Subject: Field rover for our trial plots

Hello,

We run grass and soil trials and need a battery-powered field rover that drives itself by satellite positioning. It will carry sensors and small implements over mown grass and bare soil, up to 50 kg at a time. It must know its heading while standing still, turn on the spot and drive sideways from plot to plot. We want five a year.

It has to do 4.5 km/h on the level, work on slopes of 8 degrees with or without its load, and stay parked there with the power off. Three hours of driving on level grass per charge is enough. We charge at 48 V.

It works in rain, dust and mud. Wet grass and puddles reach 250 mm, so no motor, battery or connector may sit lower than that. Our implements have a fork that takes a 60 mm square bar, with two M12 cross bolts 120 mm apart.

For the trailer, with its wheels straight, it may be 1.4 m wide, 1.8 m long and 1.8 m high, and weigh 250 kg empty. If it goes flat, two people must be able to push it.

We need an emergency stop on the machine and one by radio, to IEC 60204-1. On level ground it must stop within 1.2 m from full speed.

Please aim at a building cost of 20,000 euros each. Your usual special-machinery workshop is fine: welding, sheet metal, 3D printing, turning, milling, sawing and assembly in house, with foundries, moulders, grinders, coaters, gear cutters, extruders and electronics firms within reach.

Regards,
Head of field trials

The designer's answer:

**What the plots ask for**

The mass budget is 190 kg. Adding up the pieces as drawn gives about 220 kg, so I size the drives on 220 + 50 = 270 kg. On 8 degrees the slope takes 270 × 9.81 × 0.139 = 370 N. Grass, at an assumed 6% rolling resistance, takes another 160 N. On a wheel of 300 mm radius that is 159 N m in all.

**Two driven legs and a trailing wheel**

Driving sideways rules out fixed wheels. Four steered and driven wheels would do it, but need eight motors and eight drives, and 20,000 euros won't carry them. Two steered legs and a free castor need four of each and can still move in any direction.

The legs steer about axes 950 mm apart. The castor swivels 820 mm behind them, with 75 mm of trail. It carries about 52 kg empty and 83 kg loaded on level ground, and up to 158 kg when braking downhill, against its rating of 200 kg.

The road wheels are ordinary 15 inch car wheels with 185/60 tyres. They are cheap, and any tyre dealer has them.

**Keeping the tail on the grass**

With nothing on the ground ahead of the driven axles, braking nose first downhill lifts the tail. The controls keep the tail downhill, but it should stay on the ground even if they fail to. The estimated centre of mass lies 213 mm behind the axles and 720 mm high. The empty rover therefore tips at 220 × 9.81 × 0.99 × 213 / 720 = 630 N of braking force. A quick stop at 1.2 m/s² down 8 degrees needs 220 × (1.37 + 1.2) = 565 N.

The 14 kg traction pack decides this. Placed over the axles, it would bring the centre of mass forward to about 144 mm and the limit down to about 430 N, and the tail would lift. So it stands on the castor's steel foot, 305 mm above ground and behind the post.

**Driving a wheel with nothing electric at its hub**

A 96 mm motor in line with the axle would have its underside at 252 mm, and a slightly sunken tyre uses up those 2 mm. The motor therefore lies in a sealed box above the tyre and drives down through a closed arm.

A 25:1 planetary gearbox and an 08B chain on 15 and 48 teeth make 80:1. The motor's 1.15 N m becomes 1.15 × 80 × 0.9 = 83 N m, rated at 80, against the 79 N m that each wheel needs on the slope. The peak is 230 N m. At 3,750 rpm the wheel runs at 1.47 m/s.

Peak chain pull is 230 / 0.097 = 2.4 kN. The gearbox plate slides up 14 mm to take up wear.

The axle runs in two 30208 taper roller bearings, in a carrier that reaches into the rim. It turns under a load that stands still, which would make loose cones creep, so its seats are ground to a press fit.

**Turning the leg**

Scrubbing a standing tyre on level grass takes about 920 N × 0.6 × 0.095 m = 52 N m. A 2.39 N m servo through 64:1 could give 153 N m; the gearbox limits it to 120.

Two 30210 bearings carry the leg, so the gearbox sees only torque. Its lid floats in the housing until the shaft has centred it. Travel is 135 degrees each way, and a pin in a groove stops the leg about 3 degrees later.

**A frame that bolts together**

A welded frame is cheaper in metal, but needs a fixture and fixes every bracket's place. I use 40 × 80 mm slotted aluminium profile, sawn and drilled, so sensors can move along the slots. Clamps hold each leg to a side rail, and the front ones are keyed to the front beam, which takes the legs' side moment.

The tail is welded from 60 × 60 × 4 mm steel tube and 10 mm plate, with 4 mm gussets. Its beam is also the hitch, with two 13 mm holes 120 mm apart.

A gantry carries two satellite antennas 904 mm apart, which give the heading at standstill.

**Shapes for ten legs a year**

Castings would suit the arm, box and steering housing, but ten of each a year don't pay for patterns. They are milled from 6061 aluminium, and the arm's and box's pockets have 11 mm inside corners for a 20 mm cutter.

Hub carriers, axles and steering shafts are turned. The axles and shafts are C45 steel with ground seats. Covers, gaskets and mounting plates are laser-cut flat. One set of module parts serves left and right. Motors, gearboxes, brakes, castor, enclosures and all electronics but the fuse boards are bought.

**Power, stops and cables**

The 48 V, 30 Ah pack feeds the drives. A separate 24 V pack in a padded cradle keeps the controls and brakes independent of it. Each leg has its own enclosure with two servo drives, so only a power lead, its earth and a bus lead run from it to the middle of the frame.

Two cables run from each enclosure over a hook on the gantry and hang in a loop behind the leg, which takes up the slack as it steers.

The button and the radio stop open a safety relay. The drives brake at once, and after 2 s torque is removed and the spring brakes close. A capped socket on each leg takes 24 V to release its brake for pushing. A small pack on the left side rail supplies both sockets, through two leads kept under its lid. Its lithium cells are not rechargeable: they keep for years and need no second charger.

**Building and servicing**

Each hub is assembled and shimmed on the bench, then screwed to the arm. The gearmotor goes in from the chain side, then sprocket, chain and covers. The neck, steering housing and steering drive follow on top.

Slot nuts enter the profiles before their ends are closed. The finished legs are clamped on, then the enclosures are wired. Chain and gearmotor stay reachable behind the arm's cover; to draw the gearmotor out, the leg is steered 90 degrees, clear of the cradle. The front battery slides out once its strap and front pads are off.

**Check against the brief**

- Hitch: met, a 60 mm bar with 13 mm holes for M12 at 120 mm. Payload 50 kg: not shown; the rail joints, leg clamps and castor post must be worked out for 270 kg on rough ground.
- Speed: met on the level, 5.3 km/h against 4.5. Downhill beyond 4 degrees the controls allow only 3.6 km/h.
- 8 degree slope: 79 N m needed against 80 rated, which leaves no real margin. The rating allows 6.2% rolling resistance and bare soil commonly takes more, so it needs a motor of higher continuous torque. Grip on wet grass is still to be worked out, and motor heating to be tested.
- Parking on 8 degrees: met with both brakes, 160 N m against 111. One brake alone does not hold. The controls park it with the wheels toed in, so that a failed brake leaves a tyre to drag sideways; the angle has to be tested with one brake off before release.
- Stopping: 1.47² / 2.4 = 0.90 m of braking. Of the 1.2 m that leaves 0.30 m, or 0.2 s, for radio, relay and drives to respond, so their delays must be added up before release. To be tested on wet grass.
- Three hours: about 1.4 kWh against roughly 0.3 kW. To be tested.
- 48 V charging: met, by a 60 V, 20 A socket to the 48 V pack.
- Electrics above 250 mm: met, the lowest at 305 mm.
- Size: met, about 1,200 mm wide with the looms, 1,520 long and 1,566 high, against 1,400, 1,800 and 1,800.
- Mass: met, about 220 kg as drawn against 250, though 30 kg over my own budget.
- Turning on the spot and sideways: met by the steering range.
- Heading at standstill and sealing: to be tested.
- Driving itself by satellite: receiver and computer are fitted, but the control software isn't in the model yet.
- Pushing by two people: to be tested. A flat rover can't open its own brakes, so it carries a separate 24 V, 3 Ah pack for both release sockets. They take 2 × 9 = 18 W or 0.75 A, which it gives for about 3 / 0.75 = 4 hours. If it was parked toed in, each leg must first be turned straight by hand, against about 52 N m of tyre scrub and the gearbox's drag.
- Emergency stops: both fitted, for a category 1 stop. Conformity to IEC 60204-1 is to be tested.
- Cost: not costed; the parts list has to be priced against 20,000 euros. Two legs instead of four, car wheels, bolted profile and no tooling serve it.

The weak spot is the tail. The brakes with gear drag reach about 89 N m a wheel, and it lifts at about 95. That is why speed is limited downhill. Gear drag grows with the brake torque, so brakes more than (95 − 89) / 89 = 6.7% too strong still lift it, so the maker must guarantee an upper limit. A furrow met while going downhill can still overturn the rover. The controls therefore keep its tail downhill, so that the castor leads the descent, 820 − 75 − 213 = 532 mm ahead of the centre of mass, and a downhill furrow test must follow before release. Braking there with the load, at 2 × 89 / 0.3 = 593 N or 60 kg, puts (83 × 895 + 60 × 720) / 745 = 158 kg on the castor. The common 150 kg type would be overloaded, so it is one for 200 kg. Implements that work in one direction only can then work uphill and across, but not downhill. The brief sets no such limit, so the buyer still has to be asked.

design.py (build123d, millimetres) builds the pieces and their assembly, and ends with product, the parts list, where each made piece names the folder of its shop programs. Its other words: bodies: what moves as one, the first standing still; joins: how the copies of a body hold; joints: a tree, each at 0 in the pose drawn; stops: copies that meet at the end of a range; couples: gears, screws, belts and cables; rolls: how it runs on the floor; cables: drawn only; order: each copy with the way it comes from, and how far; show: about six seconds of the product at work; along: threaded on before the wire is fixed; yearly: how many are made in a year; spec: the ratings, loads, sizes and flows of such a product; drives: what moves each axis; tools: tool points with their payload. Part 1 of 4:

FILE: design.py
"""Field rover with two steered and driven wheel modules and a tail castor.

x runs along the front beam, y to the rear, z up; the origin lies on the floor between the steering axes.
"""
import math
from collections import defaultdict, namedtuple
from functools import cache

from build123d import *
from build123d.topology import SkipClean


TRACK, AXLE_Z = 950, 300
STEER_RANGE, STOP_ANGLE = 135, 138
FIT, LEAD_IN = 0.1, 0.5  # play of a spigot, taken off the shaft; chamfer of seats and spigots
COARSE = {3: 0.5, 4: 0.7, 5: 0.8, 6: 1, 8: 1.25, 10: 1.5}
CLEAR = {3: 3.4, 4: 4.5, 5: 5.5, 6: 6.6, 8: 9, 10: 11}
CORNER = 11  # inside corners that a 20 mm cutter leaves

# Leg: X fore and aft, Y up from the axle, Z inboard from the steering axis.
LEG_HALF, LEG_TOP, LEG_EDGE, LEG_WALL = 117, 539, 6, 8
BOX_END, SEAM, BOX_BOTTOM = -99, 80, 347
BOX_ROOF, BOX_FLOOR, BOX_GUSSET, BOX_MIDDLE = 14, 6, 34, (BOX_END + SEAM) / 2  # the gussets reach from the seam to the middle
ARM_OUT, ARM_IN = 106, 145
ARM_FLOOR, BULKHEAD = 114, 100
LIP, LIP_T, LIP_CORNER = 3, 5, 5
BOSS_OUT, BOSS_R, BOSS_L, BOSS_BLEND, BOSS_RAMP = 6, 6, 22, 6.5, 10
BOSS_PITCH, BOSS_X, BOX_BOSS_Y, CORNER_IN = 78.3, 41, (410, 473), 5
RECESS_R, RECESS_LAND = 4.5, 14
EDGE_RUNOUT, EDGE_PILOT = 9, 2  # the box's rounded edges run out short of its flange
GASKET_T, GASKET_SEATED, COVER_T = 1, 0.8, 2  # the covers squeeze their gaskets by a fifth
PORT_Y, PORT_Z, VENT_Y = 481, 25, 500
TIE_X, TIE_Y, DOWEL_X = 98, (362, 520), 70
WINDOW, WINDOW_SHIFT = (100, 112), 4
ARM_POCKET, ARM_POCKET_AT, ARM_POCKET_DEPTH = (85, 230), (50, 205), 3.5

# Wheel drive: ISO 606 08B-1 chain behind a planetary gearbox
CHAIN_PITCH, ROLLER_D, CHAIN_LINKS, TOOTH_W = 12.7, 8.51, 102, 7.2
PINION_TEETH, WHEEL_TEETH, WHEEL_GEAR = 15, 48, 25
MOTOR_Y, CHAIN_Z = 442.6, 134.5
HUB_END = CHAIN_Z + TOOTH_W / 2
SHAFT_END = HUB_END - 0.6
PLATE, PLATE_T, PLATE_SCREWS, PLATE_EYE = (150, 126), 6, (128, 84), 50
SLACKEN, TAKE_UP = 2, 14  # the motor plate's travel: 2% of wear, or two links
REDUCER_D, REDUCER_L, REDUCER_PILOT, REDUCER_PCD = 80, 112, 60, 70
REDUCER_SHAFT, REDUCER_COLLAR, REDUCER_SPACER = (20, 40), (25, 4), (84, 10)  # across and long; the spacer sets the gearbox back, so that its shaft clears the cover
REDUCER_FACE = ARM_FLOOR - REDUCER_SPACER[1]
PINION_SEAT, PINION_HUB, PINION_SCREW_Z = REDUCER_FACE + REDUCER_COLLAR[1], 45, 125
MOTOR_D, MOTOR_L, MOTOR_SCREWS, MOTOR_SHAFT = 96, 56, 78, (14, 30)  # a flat motor, with a stator of 85 x 13
MOTOR_SOCKET, MOTOR_SOCKET_Z = (30, 12, 36), 24
BRAKE_D, BRAKE_L, BRAKE_PCD, BRAKE_BORE = 56, 29, 48, 8
WASHER_D, WASHER_T = 36, 5  # the axle's end washer; the keys carry the torque

# Hub: two ISO 355 taper roller bearings back to back
Bearing = namedtuple("Bearing", "bore od width cone cup rollers angle lean apex reach")  # from the data sheets of 30208 and 30210
HUB_BEARING, HEAD_BEARING = Bearing(40, 80, 19.75, 18, 16, 17, 13.856, 11.992, -131.026, 144.387), Bearing(50, 90, 21.75, 20, 17, 20, 15.996, 14.12, -127.99, 143.474)
BEARING_ROLLER, BEARING_CORNER, CUP_SHOULDER, SEAL_W = 9.4, 1.5, 5, 8
CONE_GRIP = 0.017  # ISO 286: the axle's seats are m6, since its cones turn under a load that stands still
CONE_PLAY, CUP_GRIP = 0.015, 0.03  # ISO 286: the steering shaft g6, so that its cones slide on by hand; housings N7
SPACER_WALL, SHIM_T = 3.5, 1  # the nut clamps both cones against a spacer and DIN 988 shims
# The shims are picked on the bench, 0.8 to 1.8 in steps of 0.05, for 0.05 of end play in the hub and none in the steering head:
# that spans the bearings' ISO 492 widths, which add 0 to 0.64, and 0.1 either way between the cups' shoulders.
# The hub's go on to 1.9, for the end play that the press fit takes, and are picked on a sliding mandrel before the cones are pressed on.
TAB_T, TAB_SLOT, TAB_DEPTH, TAB_RUN = 1.25, 6, 2.5, 4  # ISO 2982 MB tab washers, and their slots, which run past the thread
CARRIER_D, CARRIER_END, CARRIER_FLANGE, CARRIER_FLANGE_T, CARRIER_SPIGOT, CARRIER_PCD = 96, -41, 150, 12, 6, 124
OUTER_CONE, INNER_CUP, JOURNAL_D = -32, 64, 50
AXLE_THREAD, AXLE_NECK, SPROCKET_SEAT, SPROCKET_BORE = (82, 96), 36, 98, 30
AXLE_SEAT_D, AXLE_WAIST_D = HUB_BEARING.bore + CONE_GRIP, HUB_BEARING.bore - FIT  # the cones slide over the waist and over the crest of the M40 x 1.5 6g thread
AXLE_WAIST = (-10, 60)  # between the two seats, which also centre the spacer's ends

# Wheel: 6J x 15 steel rim, four M12 x 1.5 on 114.3, centre bore 56.6, with a 185/60 R15 tyre
TYRE_Z, RIM_FACE, RIM_SEAT, RIM_BORE, BOLT_PCD, BOLT_ANGLE = -11, -56, 190.5, 56.6, 114.3, 15
HUB_FLANGE, HUB_FLANGE_T, HUB_SPIGOT, BOLT_SEAT, BEAD_GRIP = 140, 12, 14, 10, 0.04
FLANGE_EYE, FLANGE_EYE_PCD = 25, 102
WEIGHT_ARC, WEIGHT_ANGLES = 10, {-1: 196, 1: 72}
VENTS, VENT_D, VENT_R = 16, 29, 143
TREAD_ROWS, TREAD_PITCH, TREAD_BLOCK, TREAD_CROWN, SHOULDER_LUGS = 48, 29, (35, 20), 280, 36

# Steering head: z up from the housing's underside.
HEAD_Z, HEAD_R, HEAD_FLAT, HEAD_H = 878, 112, 105, 106
RIB_OUT, RIB_FACE, RIB_H, RIB_CLEAR, RIB_HOLE, RIB_PITCH = 120, (80, 104), 128, 122, 92, 44.5
SIDE_HOLES_Z, END_HOLES_Z = 72, 56.5
BREATHER_Z, FILLER, RIB_SINK = 19, (27, 72), 10
LID_D, LID_FIT, LID_T, LID_PCD, SENSOR_LEAD_R = 200, 0.6, 10, 172, 76  # the lid floats: the shaft centres the gearbox before its screws are tightened
LID_RECESS = (15, 4.6)
WELL_D, WELL_Z, POCKET_R, POCKET_Z, WEB = 140, 72, (52, 98), 12, 16
RIB_BORE, RIB_BORE_R, RIB_BORE_DEPTH = 25, 114, 86  # the ribs are hollowed from below
LOWER_CONE, UPPER_CUP, STOP_PIN, STOP_GROOVE = 10, 54, 10, (11, 6)
NECK_D, NECK_GAP, LOBE_R, LOBE_CIRCLE, LOBE_BLEND = 130, 2, 10, 64, 5.5
NECK_FOOT, NECK_PILOT, NECK_SPIGOT = AXLE_Z + LEG_TOP - HEAD_Z, 58, 4
SHAFT_FLANGE, SHAFT_FLANGE_T, SHAFT_PCD, SHAFT_JOURNAL = 96, 14, 76, 60
SHAFT_THREAD, SHAFT_RELIEF, SHAFT_GRIP = (74, 90), 34, 45
GEAR_D, GEAR_STEPS, ADAPTER = 115, (36, 119, 134, 148, 180), 94
GEAR_PILOT, GEAR_PCD, GEAR_SHAFT, GEAR_SHAFT_L, STEER_GEAR = 80, 100, 25, 54, 64
CLAMP_X, CLAMP_Z, CLAMP_SEAT, CAP_D = -15, 164, 7, 14
SERVO_FLANGE, SERVO_BODY, SERVO_L, SERVO_CAP, SERVO_PCD = 80, 76, 102, 16, 90
SERVO_SOCKETS, SERVO_SOCKET_Z = (-7, 14), 62

# Driver box: x from its middle, y from its base, z from its underside.
DRIVER_BOX, DRIVER_LID, DRIVER_WALL, DRIVER_Z, DRIVER_SHIFT = (180, 115, 220), 18, 4, 942, 10
DRIVER_GLANDS = {"motor": (-48, 179, 20), "supply": (-48, 133, 32), "encoder": (-10, 179, 20), "sensor": (-8, 133, 16),
                 "bus": (23, 133, 16), "loom signal": (58, 179, 20), "loom power": (58, 133, 20)}
DRIVE_X, DRIVE_SCREWS_Y, DRIVE = (-8, 44), (53, 91), (34, 50, 112)
BOX_PLATE, BOX_SCREWS_X, BOX_SCREWS_Z = (208, 125, 5), 35, (16, 52)
SOCKET_H, SOCKET_PITCH, STRIP_H, BUS_PLUG_H = 6, 17, 8, 9
MODULE_PLUGS = {"supply": (47, 5), "steering supply": (8, 2), "wheel supply": (-44, 2), "bus": (-18, -25), "steering bus": (8, -25), "wheel bus": (-42, -25)}
POWER_PLUGS = {"supply": (-40, 0), "left": (36, -22), "right": (36, 22), "standby": (-12, 0), "converter": (36, 0)}
MODULE_FUSES, STANDBY_FUSE, FUSE_PEG, STUD_PITCH = [(21, 14), (-28, 14)], (12, 0), 2.4, 17
BOARD, BOARD_HOLES, BOARD_T, BOARD_Z, BOARD_POST = (120, 80), (110, 70), 1.6, 52, 10

# Frame: 40 series profile with 8 mm slots.
CELL, SLOT, SLOT_LIP, SLOT_ROOM, SLOT_DEPTH, CORE_D, PROFILE_R, PROFILE_VOID = 40, 8.4, 4.5, 20, 12.2, 6.8, 3, 6.4
FRAME_Z, BEAM_L, RAIL_L, UNDER_L, UNDER_X = 950, 920, 1000, 600, 100
FRAME_TOP, FRAME_BOTTOM = FRAME_Z + CELL, FRAME_Z - CELL
RAIL_X = TRACK / 2 - RIB_OUT - CELL / 2
BEAM_Y, CROSS_L = -RIB_OUT - CELL / 2, 2 * RAIL_X - CELL
RAIL_END = RAIL_L - RIB_OUT
CROSS_Y = (420, RAIL_END - CELL / 2)
SPARE_NUTS_X, SPARE_NUT_Y, CLAMP = (62, 92), 815, (54, 150, 10)
STEM, STEM_T, STEM_SCREWS, STEM_ROOT = (110, 60), 29, (35, 75), 7  # the front clamps reach along the beam, which takes the legs' side moment
TONGUE, TONGUE_LEAD = (22, 7.7, 4), 0.8  # two in line key each clamp into one slot of the beam, which may be 8 to 8.4 wide
POST_Y, POST_L, BAR_L = 285, 400, 1000
BAR_Z = FRAME_TOP + POST_L + CELL / 2
HOOK_X, HOOK_FOOT, HOOK_H, HOOK_W, HOOK_T, HOOK_SCREWS = 540, 135, 86, 20, 4, (52, 115)
ANTENNA_X, ANTENNA_SCREWS, TIES_X, TIE_Z = 452, 68, (-380, -157, 125, 380), 1250
RADIO, RADIO_LID, RADIO_Z, AERIAL_TOP = (70, 135, 118), 38, 1270, 1566
HANDLE_Y, HANDLE_SPAN, HANDLE_H = 790, 140, 45
DIPOLE, DIPOLE_AT, DIPOLE_Z, DIPOLE_SCREWS = (14, 110), (13, 30), 1260, (-17, 17)  # a quarter wave behind the left post
RESISTOR, RESISTOR_Y, RESISTOR_SCREWS = (165, 60, 30), 700, 180  # on the right rail, which carries its heat away
RELEASE, RELEASE_Y, RELEASE_SCREWS = (160, 80, 55), 600, 180  # on the left rail: opens the brakes of a flat rover

# Battery cradle
UPRIGHT, UPRIGHT_Y, UPRIGHT_Z, UPRIGHT_SCREWS = (75, 5), (-45, 172), 642, 50
CRADLE_BAR, CRADLE_Z, CRADLE_HALF = (70, 20), 658, UNDER_X + CELL / 2
BATTERY, BATTERY_Y, FOAM, PAD_H = (160, 240, 150), 65, 20, 200
BATTERY_SOCKET, BATTERY_SOCKET_AT = (50, 16, 12), (-43, 135)
CUSHION, CUSHION_Z, STRAP, STRAP_Z = (210, 94), 765, (25, 1.5), 760

# Enclosures, each from the middle of its underside.
CABINET, CABINET_Y, CABINET_SHEET, DOOR_H, DOOR_AJAR = (380, 295, 164), 60, 1.5, 28, 4.3
HINGE_Y, LOCK_X, LOCK_Y, DOOR_OPEN = 95, -150, 70, 130
CAM, CAM_DEPTH, CAM_SQUARE = (35, 18, 3), DOOR_H + 2 + CABINET_SHEET + FIT, 8  # the cams turn under the cabinet's flange
POWER_BOX, POWER_Y, POWER_WALL, POWER_LID = (430, 560, 118), 665, 3, (414, 544, 54)
CABINET_GLANDS = {"left bus": (-140, 16), "link": (-90, 16), "logic": (-56, 16), "stop": (-24, 16), "control aerial": (5, 16), "modem aerial": (34, 16),
                  "left antenna": (63, 16), "right antenna": (92, 16), "radio": (121, 16), "right bus": (150, 16)}  # one lead in each
CABINET_GLAND_Z = 110
POWER_GLANDS = {"link": (-90, 77, 16), "logic": (-56, 77, 16), "stop": (-24, 77, 16), "plus": (-138, 80, 20), "minus": (-138, 42, 20),
                "left": (-182, 58, 32), "right": (150, 58, 32)}
PANEL_BOSS, KEY_HOLE, PANEL_T, CONTROL_PANEL, POWER_PANEL, POWER_PANEL_Y = 14, 16, 4, (330, 245), (380, 290), -117
CONTROL_SCREWS = [(x, y) for x in (-UNDER_X, UNDER_X) for y in (-110, 110)]
POWER_SCREWS = [(x, y - POWER_Y) for x in (-150, 150) for y in CROSS_Y]
SEALED_HOLE = 8.4  # ISO 273 fine, inside the lip of a bonded seal
SLEEVE_D, SLEEVE_HEAD, SLEEVE_H, SLEEVE_HOLE = 16, 28, 8, 17  # the power box's screws bear through sleeves on the rails, whose heads only squeeze a gasket on its floor
SLEEVE_SHANK = POWER_WALL + GASKET_SEATED
CONTROL_BOSSES = [(x, y) for x in (-150, 150) for y in (-110, 110)]
POWER_BOSSES = [(x, POWER_PANEL_Y + y) for x in (-178, 178) for y in (-128, 128)]
EARTH_POINTS, DRIVER_EARTH, LUG_REACH, LUG_H = ((-172, -190), (172, -190)), (-74, 100), 8, 8
Unit = namedtuple("Unit", "at size")  # flange-mounted devices: place on the panel; length, width, height
CONTROL_UNITS = {"Computer": Unit((-75, -45), (130, 100, 50)), "Satellite receiver": Unit((85, 45), (80, 60, 28)), "Radio receiver": Unit((95, -70), (50, 32, 16)),
                 "Inertial unit": Unit((90, -20), (40, 36, 22)), "Safety relay": Unit((-70, 45), (100, 23, 105)), "Bus terminals": Unit((-70, 84), (80, 24, 30))}
POWER_UNITS = {"Main fuse": Unit((10, 4), (70, 32, 32)), "Contactor": Unit((-115, -140), (56, 56, 64)), "Converter": Unit((20, -60), (128, 60, 25)),
               "Brake chopper": Unit((142, -125), (70, 50, 30)), "Charge fuse": Unit((140, -55), (40, 20, 22))}
POWER_BOARD_AT, STOP_X, SWITCHES_Z, EAR, EAR_T = (20, -150), 175, 70, 6, 4
INLET_Y, OUTLET_Y, SWITCH_DEPTH = -20, -90, 45  # charge socket and the resistor's gland, in the power box's right wall
PACK_GLANDS, PACK_GLAND_Z, POWER_VENTS = {"plus": 80, "minus": 120}, 62, [(-20, 88), (20, 36)]  # in its rear wall: the pack's leads, a high and a low pressure vent
ISOLATOR_AT, ISOLATOR_PLATE, ISOLATOR_SCREWS, LARGE_WASHER_T = (-140, 62), (72, 8), 58, 1.2
ISOLATOR_BODY, ISOLATOR_HOLE, ISOLATOR_STUDS, ISOLATOR_STUD_L = (59, 40), 60, 30, 16  # four M8 studs, with a wall between them

# Tail castor
CASTOR_D, CASTOR_W, CASTOR_H, CASTOR_OFF, CASTOR_HUB, CASTOR_AXLE = 260, 85, 295, 75, 92, 12
CASTOR_PL, CASTOR_PW, CASTOR_PT, CASTOR_HX, CASTOR_HY, CASTOR_HOLE = 140, 110, 4, 105, 80, 11
CASTOR_T, CASTOR_RACE, CASTOR_RH, CASTOR_RIM, CASTOR_Y = 4, 86, 14, 102, 820
TUBE, TUBE_WALL, STEEL_T, TAIL_OVER = 60, 4, 10, 30
POST_PLATE, TAIL_PLATE, POST_SCREWS_X = (150, 50), (310, 80), ((56,), (56, 138))  # under the front and the rear cross rail
GUSSET, GUSSET_TOE, GUSSET_T, GUSSET_IN = 150, 32, 4, 14
HITCH_Y, HITCH_PITCH, HITCH_HOLE = 540, 120, 13  # an implement's fork takes the beam between two M12 bolts
TAIL_Y = CROSS_Y[0] - TAIL_OVER
TAIL_Z, TAIL_L = FRAME_BOTTOM - STEEL_T - TUBE / 2, CROSS_Y[1] + TAIL_PLATE[1] / 2 - TAIL_Y
TUBE_L = TAIL_Z - TUBE / 2 - CASTOR_H - STEEL_T
# The traction pack stands on the castor's foot, low and behind the post, where its weight keeps the tail down
PACK, PACK_AT, PACK_SCREWS, PACK_LID, SHELF = (135, 300, 230), (135, 250), (84, 220), 24, (110, 250)
PACK_SOCKET, PACK_SOCKET_Y, PACK_POLES = (76, 30, 14), -70, 40

X, Y, Z = Vector(1, 0, 0), Vector(0, 1, 0), Vector(0, 0, 1)
SIDES = (-1, 1)
ON = (Align.CENTER, Align.CENTER, Align.MIN)

# ---------------------------------------------------------------- holes

Bore = namedtuple("Bore", "at way d depth kind pitch through counterbore countersink")


def tapped(points, way, d, depth, through=False, pitch=None, counterbore=None):
    return [Bore(Vector(p), way, d, depth, "tap", pitch or COARSE[d], through, counterbore, None) for p in points]


def drilled(points, way, d, depth, counterbore=None, countersink=None):
    return [Bore(Vector(p), way, d, depth, "drill", None, True, counterbore, countersink) for p in points]


def blind(points, way, d, depth):
    return [Bore(Vector(p), way, d, depth, "drill", None, False, None, None) for p in points]


def reamed(points, way, d, depth):
    return [Bore(Vector(p), way, d, depth, "ream", None, False, None, None) for p in points]


def pilot(bore):
    """Diameter and full-diameter depth of the drill that opens a hole."""
    d = {"tap": round(bore.d - (bore.pitch or 0) + 0.01, 1), "ream": bore.d - 0.2, "drill": bore.d}[bore.kind]
    return d, bore.depth + (0 if bore.through else 3 * bore.pitch if bore.kind == "tap" else 1)


def holes(bores):
    """Cuts the holes of a list from the part that is being built."""
    cutters = []
    for bore in bores:
        r, (core, deep) = bore.d / 2, pilot(bore)
        side = [(r, 0)]
        if bore.counterbore:
            side = [(bore.counterbore[0] / 2, 0), (bore.counterbore[0] / 2, bore.counterbore[1]), (r, bore.counterbore[1])]
        if bore.countersink:
            side = [(bore.countersink / 2, 0), (r, bore.countersink / 2 - r)]
        end = [(0, deep)] if bore.through else [(core / 2, bore.depth), (core / 2, deep), (0, deep + core / 2 * math.tan(math.radians(20)))]
        cutters.append(seat(bore.at, bore.way) * Solid.revolve(section((0, 0), *side, (r, bore.depth), *end), 360, Axis.Z))
    add(cutters, mode=Mode.SUBTRACT)


def circle(r, angles, z=0):
    return [(r * math.cos(math.radians(a)), r * math.sin(math.radians(a)), z) for a in angles]


def grid(w, h, z=0, y=0):
    return [(i * w / 2, y + j * h / 2, z) for i in SIDES for j in SIDES]


def seat(at, way, x=None):
    return Location(Plane(origin=at, x_dir=x, z_dir=way))


def section(*points):
    """Half the section of a round piece, from (radius, z) corners."""
    return Face(Wire.make_polygon([(r, 0, z) for r, z in points]))


def level(z):
    return Plane.XY.offset(z)


DIAGONALS, SIXTHS = range(45, 360, 90), range(0, 360, 60)
# Cover screw bosses: a point on the wall's line of bosses, and the way it faces.
TOP_BOSSES = [((s * BOSS_X, LEG_TOP + BOSS_OUT), 90) for s in SIDES]
ARM_BOSSES = [((s * (LEG_HALF + BOSS_OUT), k * BOSS_PITCH), 90 - 90 * s) for s in SIDES for k in range(1, 7)] + TOP_BOSSES
FOOT_BOSSES = [(circle(LEG_HALF + BOSS_OUT, [a])[0][:2], a) for a in range(180, 361, 30)]
BOX_BOSSES = ([((s * (LEG_HALF + BOSS_OUT), y), 90 - 90 * s) for s in SIDES for y in BOX_BOSS_Y] + TOP_BOSSES
              + [((s * BOSS_X, BOX_BOTTOM - BOSS_OUT), 270) for s in SIDES])
TOP_CORNERS = [(s * (LEG_HALF - CORNER_IN), LEG_TOP - CORNER_IN) for s in SIDES]
ARM_SCREWS = [p for p, _ in ARM_BOSSES + FOOT_BOSSES] + TOP_CORNERS
BOX_SCREWS = [p for p, _ in BOX_BOSSES] + TOP_CORNERS + [(s * (LEG_HALF - CORNER_IN), BOX_BOTTOM + CORNER_IN) for s in SIDES]
TIES = [(s * TIE_X, y) for s in SIDES for y in TIE_Y]
SEAM_DOWELS = [(s * DOWEL_X, LEG_TOP - BOX_ROOF / 2, SEAM) for s in SIDES]
NECK_SCREWS = (0, 45, 135, 180, 225, 315)
PORTS = {s: tapped([(s * LEG_HALF, PORT_Y, k * PORT_Z) for k in SIDES], -s * X, 20, LEG_WALL + 1, True, 1.5)
         + tapped([(s * LEG_HALF, VENT_Y, 0)], -s * X, 12, 25, True, 1.5) for s in SIDES}
BREATHER, FILLER_PORTS = (-HEAD_FLAT, 0, BREATHER_Z), [(s * FILLER[0], -HEAD_FLAT, FILLER[1]) for s in SIDES]
RIB_HOLES = [bore._replace(countersink=RIB_SINK) for s in SIDES for k in SIDES for n in (-1, 0, 1) for bore in
             tapped([(s * RIB_OUT, k * RIB_HOLE, SIDE_HOLES_Z + n * RIB_PITCH)], -s * X, 8, 17)
             + tapped([(k * RIB_HOLE, s * RIB_OUT, END_HOLES_Z + n * RIB_PITCH)], -s * Y, 8, 17)]
UNDER_Y = BEAM_Y - CELL / 2
UPRIGHT_L = FRAME_BOTTOM - 2 - UPRIGHT_Z
CORES = [k * CELL / 2 for k in SIDES]


def core_threads(*ends):
    """The two cores of a 40 x 80 profile, tapped at the ends given as (z, way)."""
    return [bore for z, way in ends for bore in tapped([(0, c, z) for c in CORES], way, 8, 24, True)]


def ears(unit):
    return [(unit.at[0] + s * (unit.size[0] / 2 + EAR), unit.at[1], PANEL_T) for s in SIDES]


HOLES = {
    "Chain arm": tapped([(*p, ARM_IN) for p in ARM_SCREWS], -Z, 4, 11) + drilled([(*p, ARM_FLOOR) for p in TIES], -Z, CLEAR[10], ARM_FLOOR - SEAM)
    + tapped(grid(*PLATE_SCREWS, ARM_FLOOR, MOTOR_Y), -Z, 8, ARM_FLOOR - BULKHEAD, True)
    + drilled(circle(CARRIER_PCD / 2, SIXTHS, ARM_FLOOR), -Z, CLEAR[8], ARM_FLOOR - ARM_OUT) + reamed(SEAM_DOWELS, Z, 6, 11),
    "Motor box": tapped([(*p, BOX_END) for p in BOX_SCREWS], Z, 4, 11) + tapped([(*p, SEAM) for p in TIES], -Z, 10, 24) + reamed(SEAM_DOWELS, -Z, 6, 10)
    + tapped([(y, LEG_TOP, x) for x, y, _ in circle(LOBE_CIRCLE, NECK_SCREWS)], -Y, 8, BOX_ROOF, True)
    + reamed([(s * LOBE_CIRCLE, LEG_TOP, 0) for s in SIDES], -Y, 8, 9) + PORTS[-1] + PORTS[1],
    "Motor plate": drilled(circle(REDUCER_PCD / 2, DIAGONALS, PLATE_T), -Z, CLEAR[6], PLATE_T, countersink=13.6),
    "Gearbox spacer": drilled(circle(REDUCER_PCD / 2, DIAGONALS, REDUCER_SPACER[1]), -Z, CLEAR[6], REDUCER_SPACER[1]),
    "Hub carrier": tapped(circle(CARRIER_PCD / 2, SIXTHS, ARM_OUT), -Z, 8, CARRIER_FLANGE_T, True),
    "Axle": tapped(circle(BOLT_PCD / 2, range(BOLT_ANGLE, 360, 90), RIM_FACE), Z, 12, HUB_FLANGE_T, True, 1.5) + tapped([(0, 0, SHAFT_END)], -Z, 6, 16)
    + drilled(circle(FLANGE_EYE_PCD / 2, range(BOLT_ANGLE + 45, 360, 90), RIM_FACE), Z, FLANGE_EYE, HUB_FLANGE_T),
    "End washer": drilled([(0, 0, WASHER_T)], -Z, CLEAR[6], WASHER_T, countersink=13.6),
    "Neck": drilled(circle(LOBE_CIRCLE, NECK_SCREWS, -NECK_GAP), -Z, CLEAR[8], -NECK_GAP - NECK_FOOT, counterbore=(14, 9))
    + drilled(circle(SHAFT_PCD / 2, range(30, 360, 60), NECK_FOOT), Z, CLEAR[8], -NECK_GAP - SHAFT_FLANGE_T - NECK_FOOT, counterbore=(14, 10))
    + reamed([(0, LOBE_CIRCLE, -NECK_GAP)], -Z, STOP_PIN, 13.5) + reamed([(0, -LOBE_CIRCLE, NECK_FOOT)], Z, 8, 12),
    "Steering shaft": tapped(circle(SHAFT_PCD / 2, range(30, 360, 60), -NECK_GAP - SHAFT_FLANGE_T), Z, 8, SHAFT_FLANGE_T, True),
    "Steering housing": RIB_HOLES + tapped(circle(LID_PCD / 2, DIAGONALS, HEAD_H - LID_T), -Z, 8, 18) + tapped([(0, LOBE_CIRCLE, 0)], Z, 12, POCKET_Z, True, 1, (13, STOP_GROOVE[1]))
    + blind(circle(RIB_BORE_R, DIAGONALS), Z, RIB_BORE, RIB_BORE_DEPTH) + tapped([BREATHER], X, 12, 11, True, 1.5) + tapped(FILLER_PORTS, Y, 12, 17, True, 1.5),
    "Gearbox lid": drilled(circle(GEAR_PCD / 2, range(0, 360, 90), LID_T), -Z, CLEAR[10], LID_T) + tapped([(0, SENSOR_LEAD_R, LID_T)], -Z, 16, LID_T, True, 1.5)
    + drilled(circle(LID_PCD / 2, DIAGONALS, LID_T), -Z, CLEAR[8], LID_T, counterbore=LID_RECESS),
    "Box plate": tapped([(DRIVER_SHIFT + s * BOX_SCREWS_X, DRIVER_Z - HEAD_Z + z, BOX_PLATE[2]) for s in SIDES for z in BOX_SCREWS_Z], -Z, 5, BOX_PLATE[2], True),
    "Clamp plate": drilled([(0, CLAMP[2] / 2, s * RIB_PITCH) for s in SIDES], -Y, CLEAR[8], CLAMP[2]),
    "Corner clamp": drilled([(x, c, STEM_T) for x in STEM_SCREWS for c in CORES], -Z, CLEAR[8], STEM_T)
    + drilled([(CLAMP[2], s * RIB_PITCH, RIB_OUT - RIB_HOLE) for s in SIDES], -X, CLEAR[8], CLAMP[2]),
    # Profiles run along z from 0; the 7 mm holes let a key reach the core screws.
    "Front beam": drilled([(CELL / 2, c, BEAM_L / 2 + s * RAIL_X) for s in SIDES for c in CORES], -X, 7, CELL),
    "Side rail": core_threads((0, Z)) + drilled([(CELL / 2, c, y + RIB_OUT) for y in CROSS_Y for c in CORES], -X, 7, CELL)
    + drilled([(0, CELL, POST_Y + RIB_OUT + c) for c in CORES], -Y, 7, 2 * CELL),
    "Cross rail": core_threads((0, Z), (CROSS_L, -Z)),
    "Gantry post": core_threads((0, Z), (POST_L, -Z)),
    "Gantry bar": drilled([(CELL / 2, c, BAR_L / 2 + s * RAIL_X) for s in SIDES for c in CORES], -X, 7, CELL),
    "Under rail": drilled([(0, -CELL / 2, y - UNDER_Y) for y in (BEAM_Y, CROSS_Y[0])], Y, SLOT, CELL),
    "Cradle upright": drilled([(s * UPRIGHT_SCREWS / 2, UPRIGHT[1] / 2, CRADLE_Z - UPRIGHT_Z) for s in SIDES], -Y, CLEAR[6], UPRIGHT[1], countersink=13.6)
    + drilled([(s * UPRIGHT_SCREWS / 2, UPRIGHT[1] / 2, FRAME_BOTTOM - CELL / 2 - UPRIGHT_Z) for s in SIDES], -Y, CLEAR[8], UPRIGHT[1]),
    "Cradle bar": [bore for s in SIDES for bore in tapped([(k * UPRIGHT_SCREWS / 2, 0, s * CRADLE_HALF) for k in SIDES], -s * Z, 6, 17)],
    "Tail beam": drilled([(TUBE / 2, 0, HITCH_Y + s * HITCH_PITCH / 2 - TAIL_Y) for s in SIDES], -X, HITCH_HOLE, TUBE),
    "Control panel": tapped([p for unit in CONTROL_UNITS.values() for p in ears(unit)], -Z, 4, PANEL_T, True),
    "Power panel": tapped([p for unit in POWER_UNITS.values() for p in ears(unit)] + [(*p, PANEL_T) for p in EARTH_POINTS], -Z, 4, PANEL_T, True)
    + tapped([(POWER_BOARD_AT[0] + x, POWER_BOARD_AT[1] + y, PANEL_T) for x, y, _ in grid(*BOARD_HOLES)], -Z, 3, PANEL_T, True),
}


# ---------------------------------------------------------------- leg

def blend_ends(wall, curved):
    """Where a boss's blend leaves the wall, which is straight or the arm's round foot, and where it meets the boss."""
    reach, centre = BOSS_R + BOSS_BLEND, LEG_HALF + BOSS_OUT
    x = ((centre + wall + BOSS_BLEND) ** 2 - reach ** 2 - centre ** 2) / (2 * centre) if curved else wall + BOSS_BLEND
    blend = Vector(x, math.sqrt(reach ** 2 - x ** 2))
    return blend - ((blend + X * centre).normalized() if curved else X) * BOSS_BLEND, blend * (BOSS_R / reach)


def boss(wall, curved=(False, False)):
    """A screw boss facing +x with its blends; its centre is the origin, and the wall lies at x = wall."""
    foot, flank = blend_ends(wall, curved[0])
    heel, other = (Vector(p.X, -p.Y) for p in blend_ends(wall, curved[1]))
    with BuildSketch() as shape:
        with BuildLine():
            RadiusArc(foot, flank, -BOSS_BLEND)
            ThreePointArc(flank, (BOSS_R, 0), other)
            RadiusArc(other, heel, -BOSS_BLEND)
            Polyline(heel, (wall - 4, heel.Y), (wall - 4, foot.Y), foot)
        make_face()
    return shape.sketch


@cache
def arm_outline(grow, corner, bosses=False):
    half, top = LEG_HALF + grow, LEG_TOP + grow
    with BuildSketch() as outline:
        with BuildLine():
            FilletPolyline((-half, 0), (-half, top), (half, top), (half, 0), radius=corner)
            ThreePointArc((half, 0), (0, -half), (-half, 0))
        make_face()
        if bosses:
            for group, curved in ((ARM_BOSSES, (False, False)), (FOOT_BOSSES[:1], (True, False)), (FOOT_BOSSES[1:-1], (True, True)), (FOOT_BOSSES[-1:], (False, True))):
                with Locations(*[Location((*p, 0), (0, 0, a)) for p, a in group]):
                    add(boss(grow - BOSS_OUT, curved))
    return outline.sketch


@cache
def box_flange():
    with BuildSketch() as outline:
        with Locations((0, (LEG_TOP + BOX_BOTTOM) / 2)):
            RectangleRounded(2 * (LEG_HALF + LIP), LEG_TOP - BOX_BOTTOM + 2 * LIP, LIP_CORNER)
        with Locations(*[Location((*p, 0), (0, 0, a)) for p, a in BOX_BOSSES]):
            add(boss(LIP - BOSS_OUT))
    return outline.sketch


@cache
def box_room(gussets=True):
    low, high = BOX_BOTTOM + BOX_FLOOR, LEG_TOP - BOX_ROOF
    with BuildSketch() as room:
        with Locations((0, (low + high) / 2)):
            Rectangle(2 * (LEG_HALF - LEG_WALL), high - low)
        if gussets:
            chamfer(room.vertices(), BOX_GUSSET)
        fillet(room.vertices(), CORNER)
    return room.sketch


def motor_window():
    with BuildSketch() as window:
        with Locations((0, MOTOR_Y + WINDOW_SHIFT)):
            RectangleRounded(*WINDOW, CORNER)
    return window.sketch


def arm_pockets():
    with BuildSketch() as pockets:
        with Locations(*[(s * ARM_POCKET_AT[0], ARM_POCKET_AT[1]) for s in SIDES]):
            RectangleRounded(*ARM_POCKET, CORNER)
    return pockets.sketch


def box_recesses():
    """The recesses between the bosses on a side of the box's flange, on the plane X = 0."""
    stations = [BOX_BOTTOM - 9, *BOX_BOSS_Y, LEG_TOP + 7]
    with BuildSketch(Plane.YZ) as recesses:
        for low, high in zip(stations, stations[1:]):
            with Locations(((low + high) / 2, BOX_END + LIP_T + BOSS_L)):
                RectangleRounded(high - low - 2 * RECESS_LAND, 2 * BOSS_L, RECESS_R)
    return recesses.sketch


def boss_ramps():
    """The arm's bosses run out into its wall at 45 degrees."""
    toe = level(ARM_IN - BOSS_L - BOSS_RAMP - 1)
    with BuildPart() as ramps:
        extrude(toe * arm_outline(BOSS_RAMP, LEG_EDGE + BOSS_RAMP), BOSS_L, dir=Z)
        chamfer(ramps.edges().group_by(Axis.Z)[0], BOSS_RAMP + 1)
        extrude(toe * arm_outline(0, LEG_EDGE, True), BOSS_L, dir=Z, mode=Mode.INTERSECT)
    return ramps.part


def make_chain_arm():
    step = ARM_OUT - SEAM
    with BuildPart() as arm:
        extrude(level(SEAM) * arm_outline(0, LEG_EDGE), ARM_IN - SEAM, dir=Z)
        extrude(level(ARM_IN - BOSS_L) * arm_outline(0, LEG_EDGE, True), BOSS_L, dir=Z)
        add(boss_ramps())
        extrude(level(ARM_IN - LIP_T) * arm_outline(LIP, LIP_CORNER, True), LIP_T, dir=Z)
        with BuildSketch(Plane.YZ):  # room for the tyre, under a 45 degree gusset
            Polygon((BOX_BOTTOM, SEAM), (BOX_BOTTOM - step, ARM_OUT), (-2 * LEG_HALF, ARM_OUT), (-2 * LEG_HALF, SEAM), align=None)
        extrude(amount=2 * LEG_HALF, both=True, mode=Mode.SUBTRACT)
        extrude(level(ARM_FLOOR) * arm_outline(-LEG_WALL, CORNER), ARM_IN, dir=Z, mode=Mode.SUBTRACT)
        extrude(level(SEAM) * box_room(), BULKHEAD - SEAM, dir=Z, mode=Mode.SUBTRACT)
        extrude(level(BULKHEAD) * motor_window(), ARM_FLOOR - BULKHEAD, dir=Z, mode=Mode.SUBTRACT)
        extrude(level(ARM_FLOOR) * arm_pockets(), ARM_POCKET_DEPTH, dir=-Z, mode=Mode.SUBTRACT)
        r = CARRIER_D / 2
        revolve(section((0, ARM_OUT), (r + LEAD_IN, ARM_OUT), (r, ARM_OUT + LEAD_IN), (r, ARM_FLOOR), (0, ARM_FLOOR)), Axis.Z, mode=Mode.SUBTRACT)
        holes(HOLES["Chain arm"])
    return arm.part


def edge_rounder():
    """What a corner-rounding cutter takes along +y from the origin, where it runs out."""
    r = EDGE_PILOT + LEG_EDGE
    with BuildSketch(Plane.XZ) as whole:
        Rectangle(2 * r, LEG_EDGE + 1, align=(Align.CENTER, Align.MIN))
        with Locations((-r, 0), (r, 0)):
            Circle(LEG_EDGE, mode=Mode.SUBTRACT)
    with BuildPart() as path:
        extrude(whole.sketch, SEAM - BOX_END, dir=Y)
        revolve(whole.sketch.face().split(Plane.YZ), Axis.Z, -180)
    return path.part


def make_motor_box():
    flange = BOX_END + BOSS_L
    with BuildPart() as box:
        with Locations((0, (LEG_TOP + BOX_BOTTOM) / 2, BOX_END)):
            Box(2 * LEG_HALF, LEG_TOP - BOX_BOTTOM, SEAM - BOX_END, align=ON)
        with Locations(*[seat((s * (LEG_HALF + EDGE_PILOT), LEG_TOP - LEG_EDGE, flange + EDGE_RUNOUT), Y, -X) for s in SIDES]):
            add(edge_rounder(), mode=Mode.SUBTRACT)
        extrude(level(BOX_END) * box_flange(), BOSS_L, dir=Z)
        for s in SIDES:
            extrude(Pos(s * LEG_HALF, 0, 0) * box_recesses(), LIP, dir=s * X, mode=Mode.SUBTRACT)
        extrude(level(BOX_END) * box_room(), SEAM - BOX_END, dir=Z, mode=Mode.SUBTRACT)
        extrude(level(BOX_END) * box_room(False), BOX_MIDDLE - BOX_END, dir=Z, mode=Mode.SUBTRACT)
        with Locations(seat((0, LEG_TOP, 0), Y)):
            CounterSinkHole(NECK_PILOT / 2, NECK_PILOT / 2 + LEAD_IN, BOX_ROOF, 90)
        holes(HOLES["Motor box"])
    return box.part


def cover(outline, screws, thickness, opening=None):
    with BuildPart() as plate:
        with BuildSketch():
            add(outline)
            with Locations(*screws):
                Circle(CLEAR[4] / 2, mode=Mode.SUBTRACT)
            if opening:
                add(opening, mode=Mode.SUBTRACT)
        extrude(amount=thickness, dir=Z)
    return plate.part


def make_arm_cover():
    return cover(arm_outline(LIP, LIP_CORNER, True), ARM_SCREWS, COVER_T)


def make_arm_gasket():
    return cover(arm_outline(LIP, LIP_CORNER, True), ARM_SCREWS, GASKET_T, arm_outline(-LEG_WALL, CORNER))


def make_box_cover():
    return cover(box_flange(), BOX_SCREWS, COVER_T)


def make_box_gasket():
    return cover(box_flange(), BOX_SCREWS, GASKET_T, box_room(False))


def make_motor_plate():
    with BuildPart() as plate:
        with BuildSketch():
            with Locations((0, (SLACKEN - TAKE_UP) / 2)):
                RectangleRounded(*PLATE, 8)
                with GridLocations(*PLATE_SCREWS, 2, 2):  # slots tension the chain
                    SlotCenterToCenter(SLACKEN + TAKE_UP, CLEAR[8], rotation=90, mode=Mode.SUBTRACT)
            Circle(PLATE_EYE / 2, mode=Mode.SUBTRACT)  # passes the pinion's hub; the countersunk screws centre the gearbox
        extrude(amount=PLATE_T)
        holes(HOLES["Motor plate"])
    return plate.part


def make_gearbox_spacer():
    d, length = REDUCER_SPACER
    with BuildPart() as spacer:
        revolve(ring(d, REDUCER_PILOT, 0, length), Axis.Z)
        chamfer(spacer.edges().filter_by(GeomType.CIRCLE), LEAD_IN)
        holes(HOLES["Gearbox spacer"])
    return spacer.part


def carrier_outline():
    r, flange, end, c = CARRIER_D / 2, CARRIER_FLANGE / 2, ARM_OUT + CARRIER_SPIGOT, LEAD_IN
    back, spigot = ARM_OUT - CARRIER_FLANGE_T, (CARRIER_D - FIT) / 2
    return [(r - 2, CARRIER_END), (r, CARRIER_END + 2), (r, back - 3), (r + 3, back), (flange - c, back), (flange, back + c), (flange, ARM_OUT - c), (flange - c, ARM_OUT),
            (spigot, ARM_OUT), (spigot, end - c), (spigot - c, end)]


def carrier_bore():
    r, end, shoulder = (HUB_BEARING.od - CUP_GRIP) / 2, ARM_OUT + CARRIER_SPIGOT, OUTER_CONE + HUB_BEARING.width
    return [(r + 1, CARRIER_END), (r, CARRIER_END + 1), (r, shoulder), (r - CUP_SHOULDER, shoulder), (r - CUP_SHOULDER, INNER_CUP), (r, INNER_CUP), (r, end - 1), (r + 1, end)]


def make_hub_carrier():
    with BuildPart() as carrier:
        revolve(section(*carrier_outline(), *carrier_bore()[::-1]), Axis.Z)
        holes(HOLES["Hub carrier"])
    return carrier.part


def axle_outline():
    spigot, flange, journal, r, neck, stub = (RIM_BORE - 0.1) / 2, HUB_FLANGE / 2, JOURNAL_D / 2, AXLE_SEAT_D / 2, AXLE_NECK / 2, (SPROCKET_BORE - 0.02) / 2
    nose, back, waist, c = RIM_FACE - HUB_SPIGOT, RIM_FACE + HUB_FLANGE_T, AXLE_WAIST_D / 2, LEAD_IN
    return [(spigot - 1, nose), (spigot, nose + 1), (spigot, RIM_FACE), (flange - c, RIM_FACE), (flange, RIM_FACE + c), (flange, back - c), (flange - c, back),
            (journal + 2, back), (journal, back + 2), (journal, OUTER_CONE - c), (journal - c, OUTER_CONE), (r, OUTER_CONE), (r, AXLE_WAIST[0]), (waist, AXLE_WAIST[0] + c),
            (waist, AXLE_WAIST[1] - c), (r, AXLE_WAIST[1]), (r, AXLE_THREAD[0] - c), (waist, AXLE_THREAD[0]), (waist, AXLE_THREAD[1] - waist + neck), (neck, AXLE_THREAD[1]),
            (neck, SPROCKET_SEAT), (stub, SPROCKET_SEAT), (stub, SHAFT_END - c), (stub - c, SHAFT_END)]


Key = namedtuple("Key", "width height length sunk z")  # DIN 6885 A; z is its middle along the shaft
AXLE_KEY, PINION_KEY, STEER_KEY = Key(8, 7, 36, 4, 118), Key(6, 6, 28, 3.5, PINION_SEAT + 16), Key(8, 7, 40, 4, -32.5)
AXLE_KEYS = (0, 180)  # at peak torque the axle's two keys bear 120 MPa, and the pinion's key 130


def key_place(key, shaft):
    return seat((shaft / 2 - key.sunk, 0, key.z), X, Z)


def key_outline(key):
    with BuildSketch() as outline:
        SlotOverall(key.length, key.width)
    return outline.sketch


def keyseat(key, shaft, angle=0):
    return Rot(0, 0, angle) * key_place(key, shaft) * key_outline(key)


def tab_slot(shaft, start, end):
    """The slot for a tab washer, on the shaft's +x side; it is open toward the end."""
    with BuildSketch(seat((shaft / 2 - TAB_DEPTH, 0, (start + end) / 2), X, Z)) as slot:
        SlotOverall(end - start + 2 * TAB_RUN, TAB_SLOT)
    return slot.sketch


AXLE_SLOT = (HUB_BEARING.bore, AXLE_THREAD[0], SPROCKET_SEAT)


def make_axle():
    outline = axle_outline()
    with BuildPart() as axle:
        revolve(section((0, outline[0][1]), *outline, (0, SHAFT_END)), Axis.Z)
        for angle in AXLE_KEYS:
            extrude(keyseat(AXLE_KEY, SPROCKET_BORE, angle), AXLE_KEY.height, mode=Mode.SUBTRACT)
        extrude(tab_slot(*AXLE_SLOT), TAB_DEPTH, mode=Mode.SUBTRACT)
        holes(HOLES["Axle"])
    return axle.part


def spacer_sizes(bearing, lower_cone, upper_cup):
    """Outside diameter, bore and length of the tube between two cones, which leaves room for the shims."""
    return bearing.bore + 2 * SPACER_WALL, bearing.bore + FIT, upper_cup + bearing.width - 2 * bearing.cone - lower_cone - SHIM_T


HUB_SPACER, HEAD_SPACER = spacer_sizes(HUB_BEARING, OUTER_CONE, INNER_CUP), spacer_sizes(HEAD_BEARING, LOWER_CONE, UPPER_CUP)


def make_hub_spacer():
    return sleeve(*HUB_SPACER)


def make_steering_spacer():
    return sleeve(*HEAD_SPACER)


def make_end_washer():
    with BuildPart() as washer:
        Cylinder(WASHER_D / 2, WASHER_T, align=ON)
        chamfer(washer.edges().sort_by(Axis.Z)[-1], 1)
        holes(HOLES["End washer"])
    return washer.part

# ---------------------------------------------------------------- steering head

def neck_outline():
    with BuildSketch() as outline:
        Circle(NECK_D / 2)
        with PolarLocations(LOBE_CIRCLE, 8, 180):
            Circle(LOBE_R)
        fillet([v for v in outline.vertices() if abs(Vector(v).length - NECK_D / 2) < 0.01], LOBE_BLEND)
    return outline.sketch


def make_neck():
    top, r, c = -NECK_GAP, (NECK_PILOT - FIT) / 2, LEAD_IN
    with BuildPart() as neck:
        extrude(level(NECK_FOOT) * neck_outline(), top - NECK_FOOT, dir=Z)
        low = NECK_FOOT - NECK_SPIGOT
        revolve(section((0, NECK_FOOT), (r, NECK_FOOT), (r, low + c), (r - c, low), (0, low)), Axis.Z)
        flange, floor = SHAFT_FLANGE / 2, top - SHAFT_FLANGE_T
        revolve(section((0, top), (flange + c, top), (flange, top - c), (flange, floor), (0, floor)), Axis.Z, mode=Mode.SUBTRACT)
        holes(HOLES["Neck"])
    return neck.part


def shaft_outline():
    flange, journal, r, foot, c = (SHAFT_FLANGE - FIT) / 2, SHAFT_JOURNAL / 2, (HEAD_BEARING.bore - CONE_PLAY) / 2, -NECK_GAP - SHAFT_FLANGE_T, LEAD_IN
    return [(flange - c, foot), (flange, foot + c), (flange, -NECK_GAP - c), (flange - c, -NECK_GAP), (journal + 1.5, -NECK_GAP), (journal, 1.5 - NECK_GAP),
            (journal, LOWER_CONE - c), (journal - c, LOWER_CONE), (r, LOWER_CONE), (r, SHAFT_THREAD[1] - 1.2), (r - 1.2, SHAFT_THREAD[1])]


def shaft_bore():
    r, top = GEAR_SHAFT / 2, SHAFT_THREAD[1]
    return [(SHAFT_RELIEF / 2, -NECK_GAP - SHAFT_FLANGE_T), (SHAFT_RELIEF / 2, SHAFT_GRIP), (r, SHAFT_GRIP), (r, top - 1), (r + 1, top)]


STEER_KEYWAY, SHAFT_SLOT = GEAR_SHAFT / 2 + 3.3, (HEAD_BEARING.bore, *SHAFT_THREAD)


def make_steering_shaft():
    with BuildPart() as shaft:
        revolve(section(*shaft_outline(), *shaft_bore()[::-1]), Axis.Z)
        with Locations((STEER_KEYWAY / 2, 0, SHAFT_GRIP)):
            Box(STEER_KEYWAY, STEER_KEY.width, SHAFT_THREAD[1], align=ON, mode=Mode.SUBTRACT)
        extrude(tab_slot(*SHAFT_SLOT), TAB_DEPTH, mode=Mode.SUBTRACT)
        holes(HOLES["Steering shaft"])
    return shaft.part


def housing_outline():
    near, far = RIB_FACE
    root = RIB_OUT - near
    with BuildSketch() as outline:
        Circle(HEAD_R)
        Rectangle(2 * HEAD_FLAT, 2 * HEAD_FLAT, mode=Mode.INTERSECT)
        with PolarLocations(0, 4):
            Polygon((RIB_OUT, near), (RIB_OUT, far), (far, RIB_OUT), (near, RIB_OUT), (0, root), (root, 0), align=None)
        fillet([v for v in outline.vertices() if abs(Vector(v).length - HEAD_R) < 0.01 and max(abs(v.X), abs(v.Y)) < HEAD_FLAT - 1], CORNER)
    return outline.sketch


def housing_pockets():
    with BuildSketch() as pockets:
        Circle(POCKET_R[1])
        Circle(POCKET_R[0], mode=Mode.SUBTRACT)
        for angle in (45, 135):
            Rectangle(2 * HEAD_R, WEB, rotation=angle, mode=Mode.SUBTRACT)
        fillet(pockets.vertices(), CORNER)
    return pockets.sketch


def stop_track():
    with BuildSketch() as groove:
        with BuildLine(mode=Mode.PRIVATE):
            track = CenterArc((0, 0), LOBE_CIRCLE, 90 - STOP_ANGLE, 2 * STOP_ANGLE)
        SlotArc(track, STOP_GROOVE[0])
    return groove.sketch


def make_steering_housing():
    cup, c = (HEAD_BEARING.od - CUP_GRIP) / 2, LEAD_IN
    with BuildPart() as housing:
        extrude(housing_outline(), RIB_H, dir=Z)
        lid, shoulder = HEAD_H - LID_T, LOWER_CONE + HEAD_BEARING.width
        revolve(section((0, 0), (cup + c, 0), (cup, c), (cup, shoulder), (cup - CUP_SHOULDER, shoulder), (cup - CUP_SHOULDER, UPPER_CUP), (cup, UPPER_CUP), (cup, WELL_Z - c), (cup + c, WELL_Z),
                        (WELL_D / 2, WELL_Z), (WELL_D / 2, lid), (LID_D / 2, lid), (LID_D / 2, HEAD_H - c), (LID_D / 2 + c, HEAD_H), (RIB_CLEAR, HEAD_H), (RIB_CLEAR, RIB_H), (0, RIB_H)),
                Axis.Z, mode=Mode.SUBTRACT)
        extrude(level(POCKET_Z) * housing_pockets(), HEAD_H, dir=Z, mode=Mode.SUBTRACT)
        extrude(stop_track(), STOP_GROOVE[1], dir=Z, mode=Mode.SUBTRACT)
        holes(HOLES["Steering housing"])
    return housing.part


def make_gearbox_lid():
    with BuildPart() as lid:
        Cylinder((LID_D - LID_FIT) / 2, LID_T, align=ON)
        with Locations((0, 0, LID_T)):
            CounterSinkHole(GEAR_PILOT / 2, GEAR_PILOT / 2 + LEAD_IN, LID_T, 90)
        holes(HOLES["Gearbox lid"])
    return lid.part


BOX_PLATE_SCREWS = [(s * RIB_HOLE, END_HOLES_Z - k * RIB_PITCH) for s in SIDES for k in (0, 1)]


def sheet(size, thickness, corner, cuts, bores=(), middle=(0, 0)):
    """A rectangular plate with rounded corners; cuts gives the places of its cut holes by diameter."""
    with BuildPart() as plate:
        with BuildSketch():
            with Locations(middle):
                RectangleRounded(*size, corner)
            for d, points in cuts.items():
                with Locations(*[p[:2] for p in points]):
                    Circle(d / 2, mode=Mode.SUBTRACT)
        extrude(amount=thickness)
        if bores:
            holes(bores)
    return plate.part


def make_box_plate():
    return sheet(BOX_PLATE[:2], BOX_PLATE[2], 5, {CLEAR[8]: BOX_PLATE_SCREWS}, HOLES["Box plate"], (0, BOX_PLATE[1] / 2))


# ---------------------------------------------------------------- frame

@cache
def profile(cells):
    """Slotted profile, one cell wide in x and so many high in y."""
    face, lip, half = CELL / 2, CELL / 2 - SLOT_LIP, SLOT_ROOM / 2
    slot = [(face, SLOT / 2), (lip, SLOT / 2), (lip, half), (lip - 2.5, half), (face - SLOT_DEPTH, half + 2.5 + SLOT_LIP - SLOT_DEPTH)]
    centres = [(0, (k - (cells - 1) / 2) * CELL) for k in range(cells)]
    with BuildSketch() as shape:
        RectangleRounded(CELL, cells * CELL, PROFILE_R)
        with Locations(*[Location((*p, 0), (0, 0, a)) for p in centres for a in (0, 180)], Location((*centres[-1], 0), (0, 0, 90)), Location((*centres[0], 0), (0, 0, 270))):
            Polygon(*slot, *[(x, -y) for x, y in slot[::-1]], align=None, mode=Mode.SUBTRACT)
        with Locations(*centres):
            Circle(CORE_D / 2, mode=Mode.SUBTRACT)
        with GridLocations(CELL - 10, cells * CELL - 10, 2, 2):
            RectangleRounded(PROFILE_VOID, PROFILE_VOID, 1.2, mode=Mode.SUBTRACT)
        if cells == 2:
            void = [(5, 12.2), (10, 7.2), (17.5, 7.2), (17.5, -7.2), (10, -7.2), (5, -12.2)]
            Polygon(*void[::-1], *[(-x, y) for x, y in void], align=None, mode=Mode.SUBTRACT)
    return shape.sketch


def rail(name, length, cells=2):
    with BuildPart() as bar:
        extrude(profile(cells), length, dir=Z)
        holes(HOLES[name])
    return bar.part


def make_front_beam():
    return rail("Front beam", BEAM_L)


def make_side_rail():
    return rail("Side rail", RAIL_L)


def make_cross_rail():
    return rail("Cross rail", CROSS_L)


def make_gantry_post():
    return rail("Gantry post", POST_L)


def make_gantry_bar():
    return rail("Gantry bar", BAR_L)


def make_under_rail():
    return rail("Under rail", UNDER_L, 1)


def make_clamp_plate():
    with BuildPart() as plate:
        Box(CLAMP[0], CLAMP[2], CLAMP[1])
        holes(HOLES["Clamp plate"])
    return plate.part


def corner_outline():
    with BuildSketch() as outline:
        Rectangle(CLAMP[2], CLAMP[1], align=(Align.MIN, Align.CENTER))
        Rectangle(*STEM, align=(Align.MIN, Align.CENTER))
        fillet([v for v in outline.vertices() if abs(v.X - CLAMP[2]) < 0.01 and abs(v.Y) < STEM[1]], STEM_ROOT)
    return outline.sketch


def corner_flange():
    with BuildSketch() as outline:
        Rectangle(CLAMP[2], CLAMP[1], align=(Align.MIN, Align.CENTER))
    return outline.sketch


def corner_tongues():
    with BuildSketch() as tongues:
        with Locations((STEM[0] / 2, CORES[1])):
            with GridLocations(STEM[0] - TONGUE[0], 0, 2, 1):
                Rectangle(*TONGUE[:2])
    return tongues.sketch


def make_corner_clamp():
    """Bears on the side rail at x = 0 and on the front beam at z = 0."""
    with BuildPart() as clamp:
        extrude(corner_outline(), STEM_T, dir=Z)
        extrude(corner_flange(), CLAMP[0], dir=Z)
        extrude(corner_tongues(), TONGUE[2], dir=-Z)
        chamfer(clamp.edges().group_by(Axis.Z)[0], TONGUE_LEAD)
        holes(HOLES["Corner clamp"])
    return clamp.part


def make_cradle_upright():
    with BuildPart() as flat:
        Box(*UPRIGHT, UPRIGHT_L, align=ON)
        holes(HOLES["Cradle upright"])
    return flat.part


def make_cradle_bar():
    with BuildPart() as flat:
        Box(*CRADLE_BAR, 2 * CRADLE_HALF)
        holes(HOLES["Cradle bar"])
    return flat.part


HOOK_EYES = (24, HOOK_H - 10)


def make_cable_hook():
    """The heel is the origin; the foot runs along -x and the finger up z."""
    with BuildPart() as hook:
        with BuildSketch(Plane.XZ) as side:
            Polygon((0, 0), (0, HOOK_H), (-HOOK_T, HOOK_H), (-HOOK_T, HOOK_T), (-HOOK_FOOT, HOOK_T), (-HOOK_FOOT, 0), align=None)
            fillet(side.vertices().sort_by_distance((-HOOK_T, HOOK_T))[0], HOOK_T)
            fillet(side.vertices().sort_by_distance((0, 0))[0], 2 * HOOK_T)
        extrude(amount=HOOK_W / 2, both=True)
        holes(drilled([(-x, 0, 0) for x in HOOK_SCREWS], Z, CLEAR[6], HOOK_T) + drilled([(0, 0, z) for z in HOOK_EYES], -X, CLEAR[5], HOOK_T))
    return hook.part


def square_tube(length, bores=()):
    with BuildPart() as tube:
        with BuildSketch():
            RectangleRounded(TUBE, TUBE, 2 * TUBE_WALL)
            RectangleRounded(TUBE - 2 * TUBE_WALL, TUBE - 2 * TUBE_WALL, TUBE_WALL, mode=Mode.SUBTRACT)
        extrude(amount=length)
        if bores:
            holes(bores)
    return tube.part


def make_castor_post():
    return square_tube(TUBE_L)


def make_tail_beam():
    return square_tube(TAIL_L, HOLES["Tail beam"])


def make_castor_foot():
    """The castor's pad, with the shelf for the traction pack behind it."""
    x, y, left, right, front, rear = CASTOR_PW / 2, CASTOR_PL / 2, *(PACK_AT[k] + s * SHELF[k] / 2 for k in (0, 1) for s in SIDES)
    with BuildPart() as foot:
        with BuildSketch() as outline:
            Polygon((-x, -y), (x, -y), (right, front), (right, rear), (left, rear), (left, y + left), (0, y), (-x, y), align=None)
            fillet(outline.vertices(), 10)
            with Locations(*grid(CASTOR_HY, CASTOR_HX), (0, 0, 0)):  # the middle hole drains the post
                Circle(CASTOR_HOLE / 2, mode=Mode.SUBTRACT)
            with Locations(PACK_AT):
                with GridLocations(*PACK_SCREWS, 2, 2):
                    Circle(STEEL_T / 2, mode=Mode.SUBTRACT)  # ISO 273 coarse for M8: the laser cuts no hole smaller than the plate is thick
        extrude(amount=STEEL_T)
    return foot.part


def make_post_plate():
    return sheet(POST_PLATE, STEEL_T, 8, {CLEAR[8]: [(s * x, 0) for s in SIDES for x in POST_SCREWS_X[0]]})


def make_tail_plate():
    """Wide enough to take the castor's side moment into the rear cross rail."""
    return sheet(TAIL_PLATE, STEEL_T, 8, {CLEAR[8]: [(s * x, 0) for s in SIDES for x in POST_SCREWS_X[1]]})


def make_post_gusset():
    """Laps the sides of post and beam; its square corner is the origin."""
    with BuildPart() as gusset:
        with BuildSketch() as outline:
            Polygon((0, 0), (GUSSET, 0), (GUSSET, GUSSET_TOE), (GUSSET_TOE, GUSSET), (0, GUSSET), align=None)
            fillet(outline.vertices(), 8)
        extrude(amount=GUSSET_T)
    return gusset.part


def make_control_panel():
    """The large holes let a key reach the screws that hold the enclosure."""
    return sheet(CONTROL_PANEL, PANEL_T, 6, {KEY_HOLE: CONTROL_SCREWS, CLEAR[5]: CONTROL_BOSSES}, HOLES["Control panel"])


def make_power_panel():
    return sheet(POWER_PANEL, PANEL_T, 6, {KEY_HOLE: POWER_SCREWS[::2], CLEAR[5]: POWER_BOSSES}, HOLES["Power panel"], (0, POWER_PANEL_Y))


def sleeve_outline():
    r, head, c = SLEEVE_D / 2, SLEEVE_HEAD / 2, LEAD_IN
    return [(r - c, 0), (r, c), (r, SLEEVE_SHANK), (head, SLEEVE_SHANK), (head, SLEEVE_H)]


def make_box_sleeve():
    with BuildPart() as part:
        revolve(section((SEALED_HOLE / 2, 0), *sleeve_outline(), (SEALED_HOLE / 2, SLEEVE_H)), Axis.Z)
    return part.part


def make_sleeve_gasket():
    return sleeve(SLEEVE_HEAD, SLEEVE_HOLE, GASKET_T)


def bare_board(fuses):
    with BuildPart() as board:
        with BuildSketch():
            Rectangle(*BOARD)
            with GridLocations(*BOARD_HOLES, 2, 2):
                Circle(3.2 / 2, mode=Mode.SUBTRACT)
            with Locations(*fuses):
                Circle(FUSE_PEG / 2, mode=Mode.SUBTRACT)
        extrude(amount=BOARD_T)
    return board.part


def make_module_board():
    return bare_board(MODULE_FUSES)


def make_power_board():
    return bare_board([STANDBY_FUSE])


# ---------------------------------------------------------------- battery padding

PAD_EYE, PAD_SLITS, PAD_SLIT_Z = (2, 121), (-39, -13, 13), 13
PAD_SLIT = (21, 30)


def make_floor_pad():
    with BuildPart() as pad:
        Box(*BATTERY[:2], FOAM, align=ON)
    return pad.part


def make_side_pad():
    with BuildPart() as pad:
        with BuildSketch():
            RectangleRounded(BATTERY[1], PAD_H, 2, align=(Align.CENTER, Align.MIN))
            with Locations(PAD_EYE):
                Circle(19, mode=Mode.SUBTRACT)
            with Locations(*[(x, PAD_SLIT_Z) for x in PAD_SLITS]):
                Polygon((0, 0), (PAD_SLIT[0] / 2, PAD_SLIT[1]), (-PAD_SLIT[0] / 2, PAD_SLIT[1]), align=None, mode=Mode.SUBTRACT)
        extrude(amount=FOAM)
    return pad.part
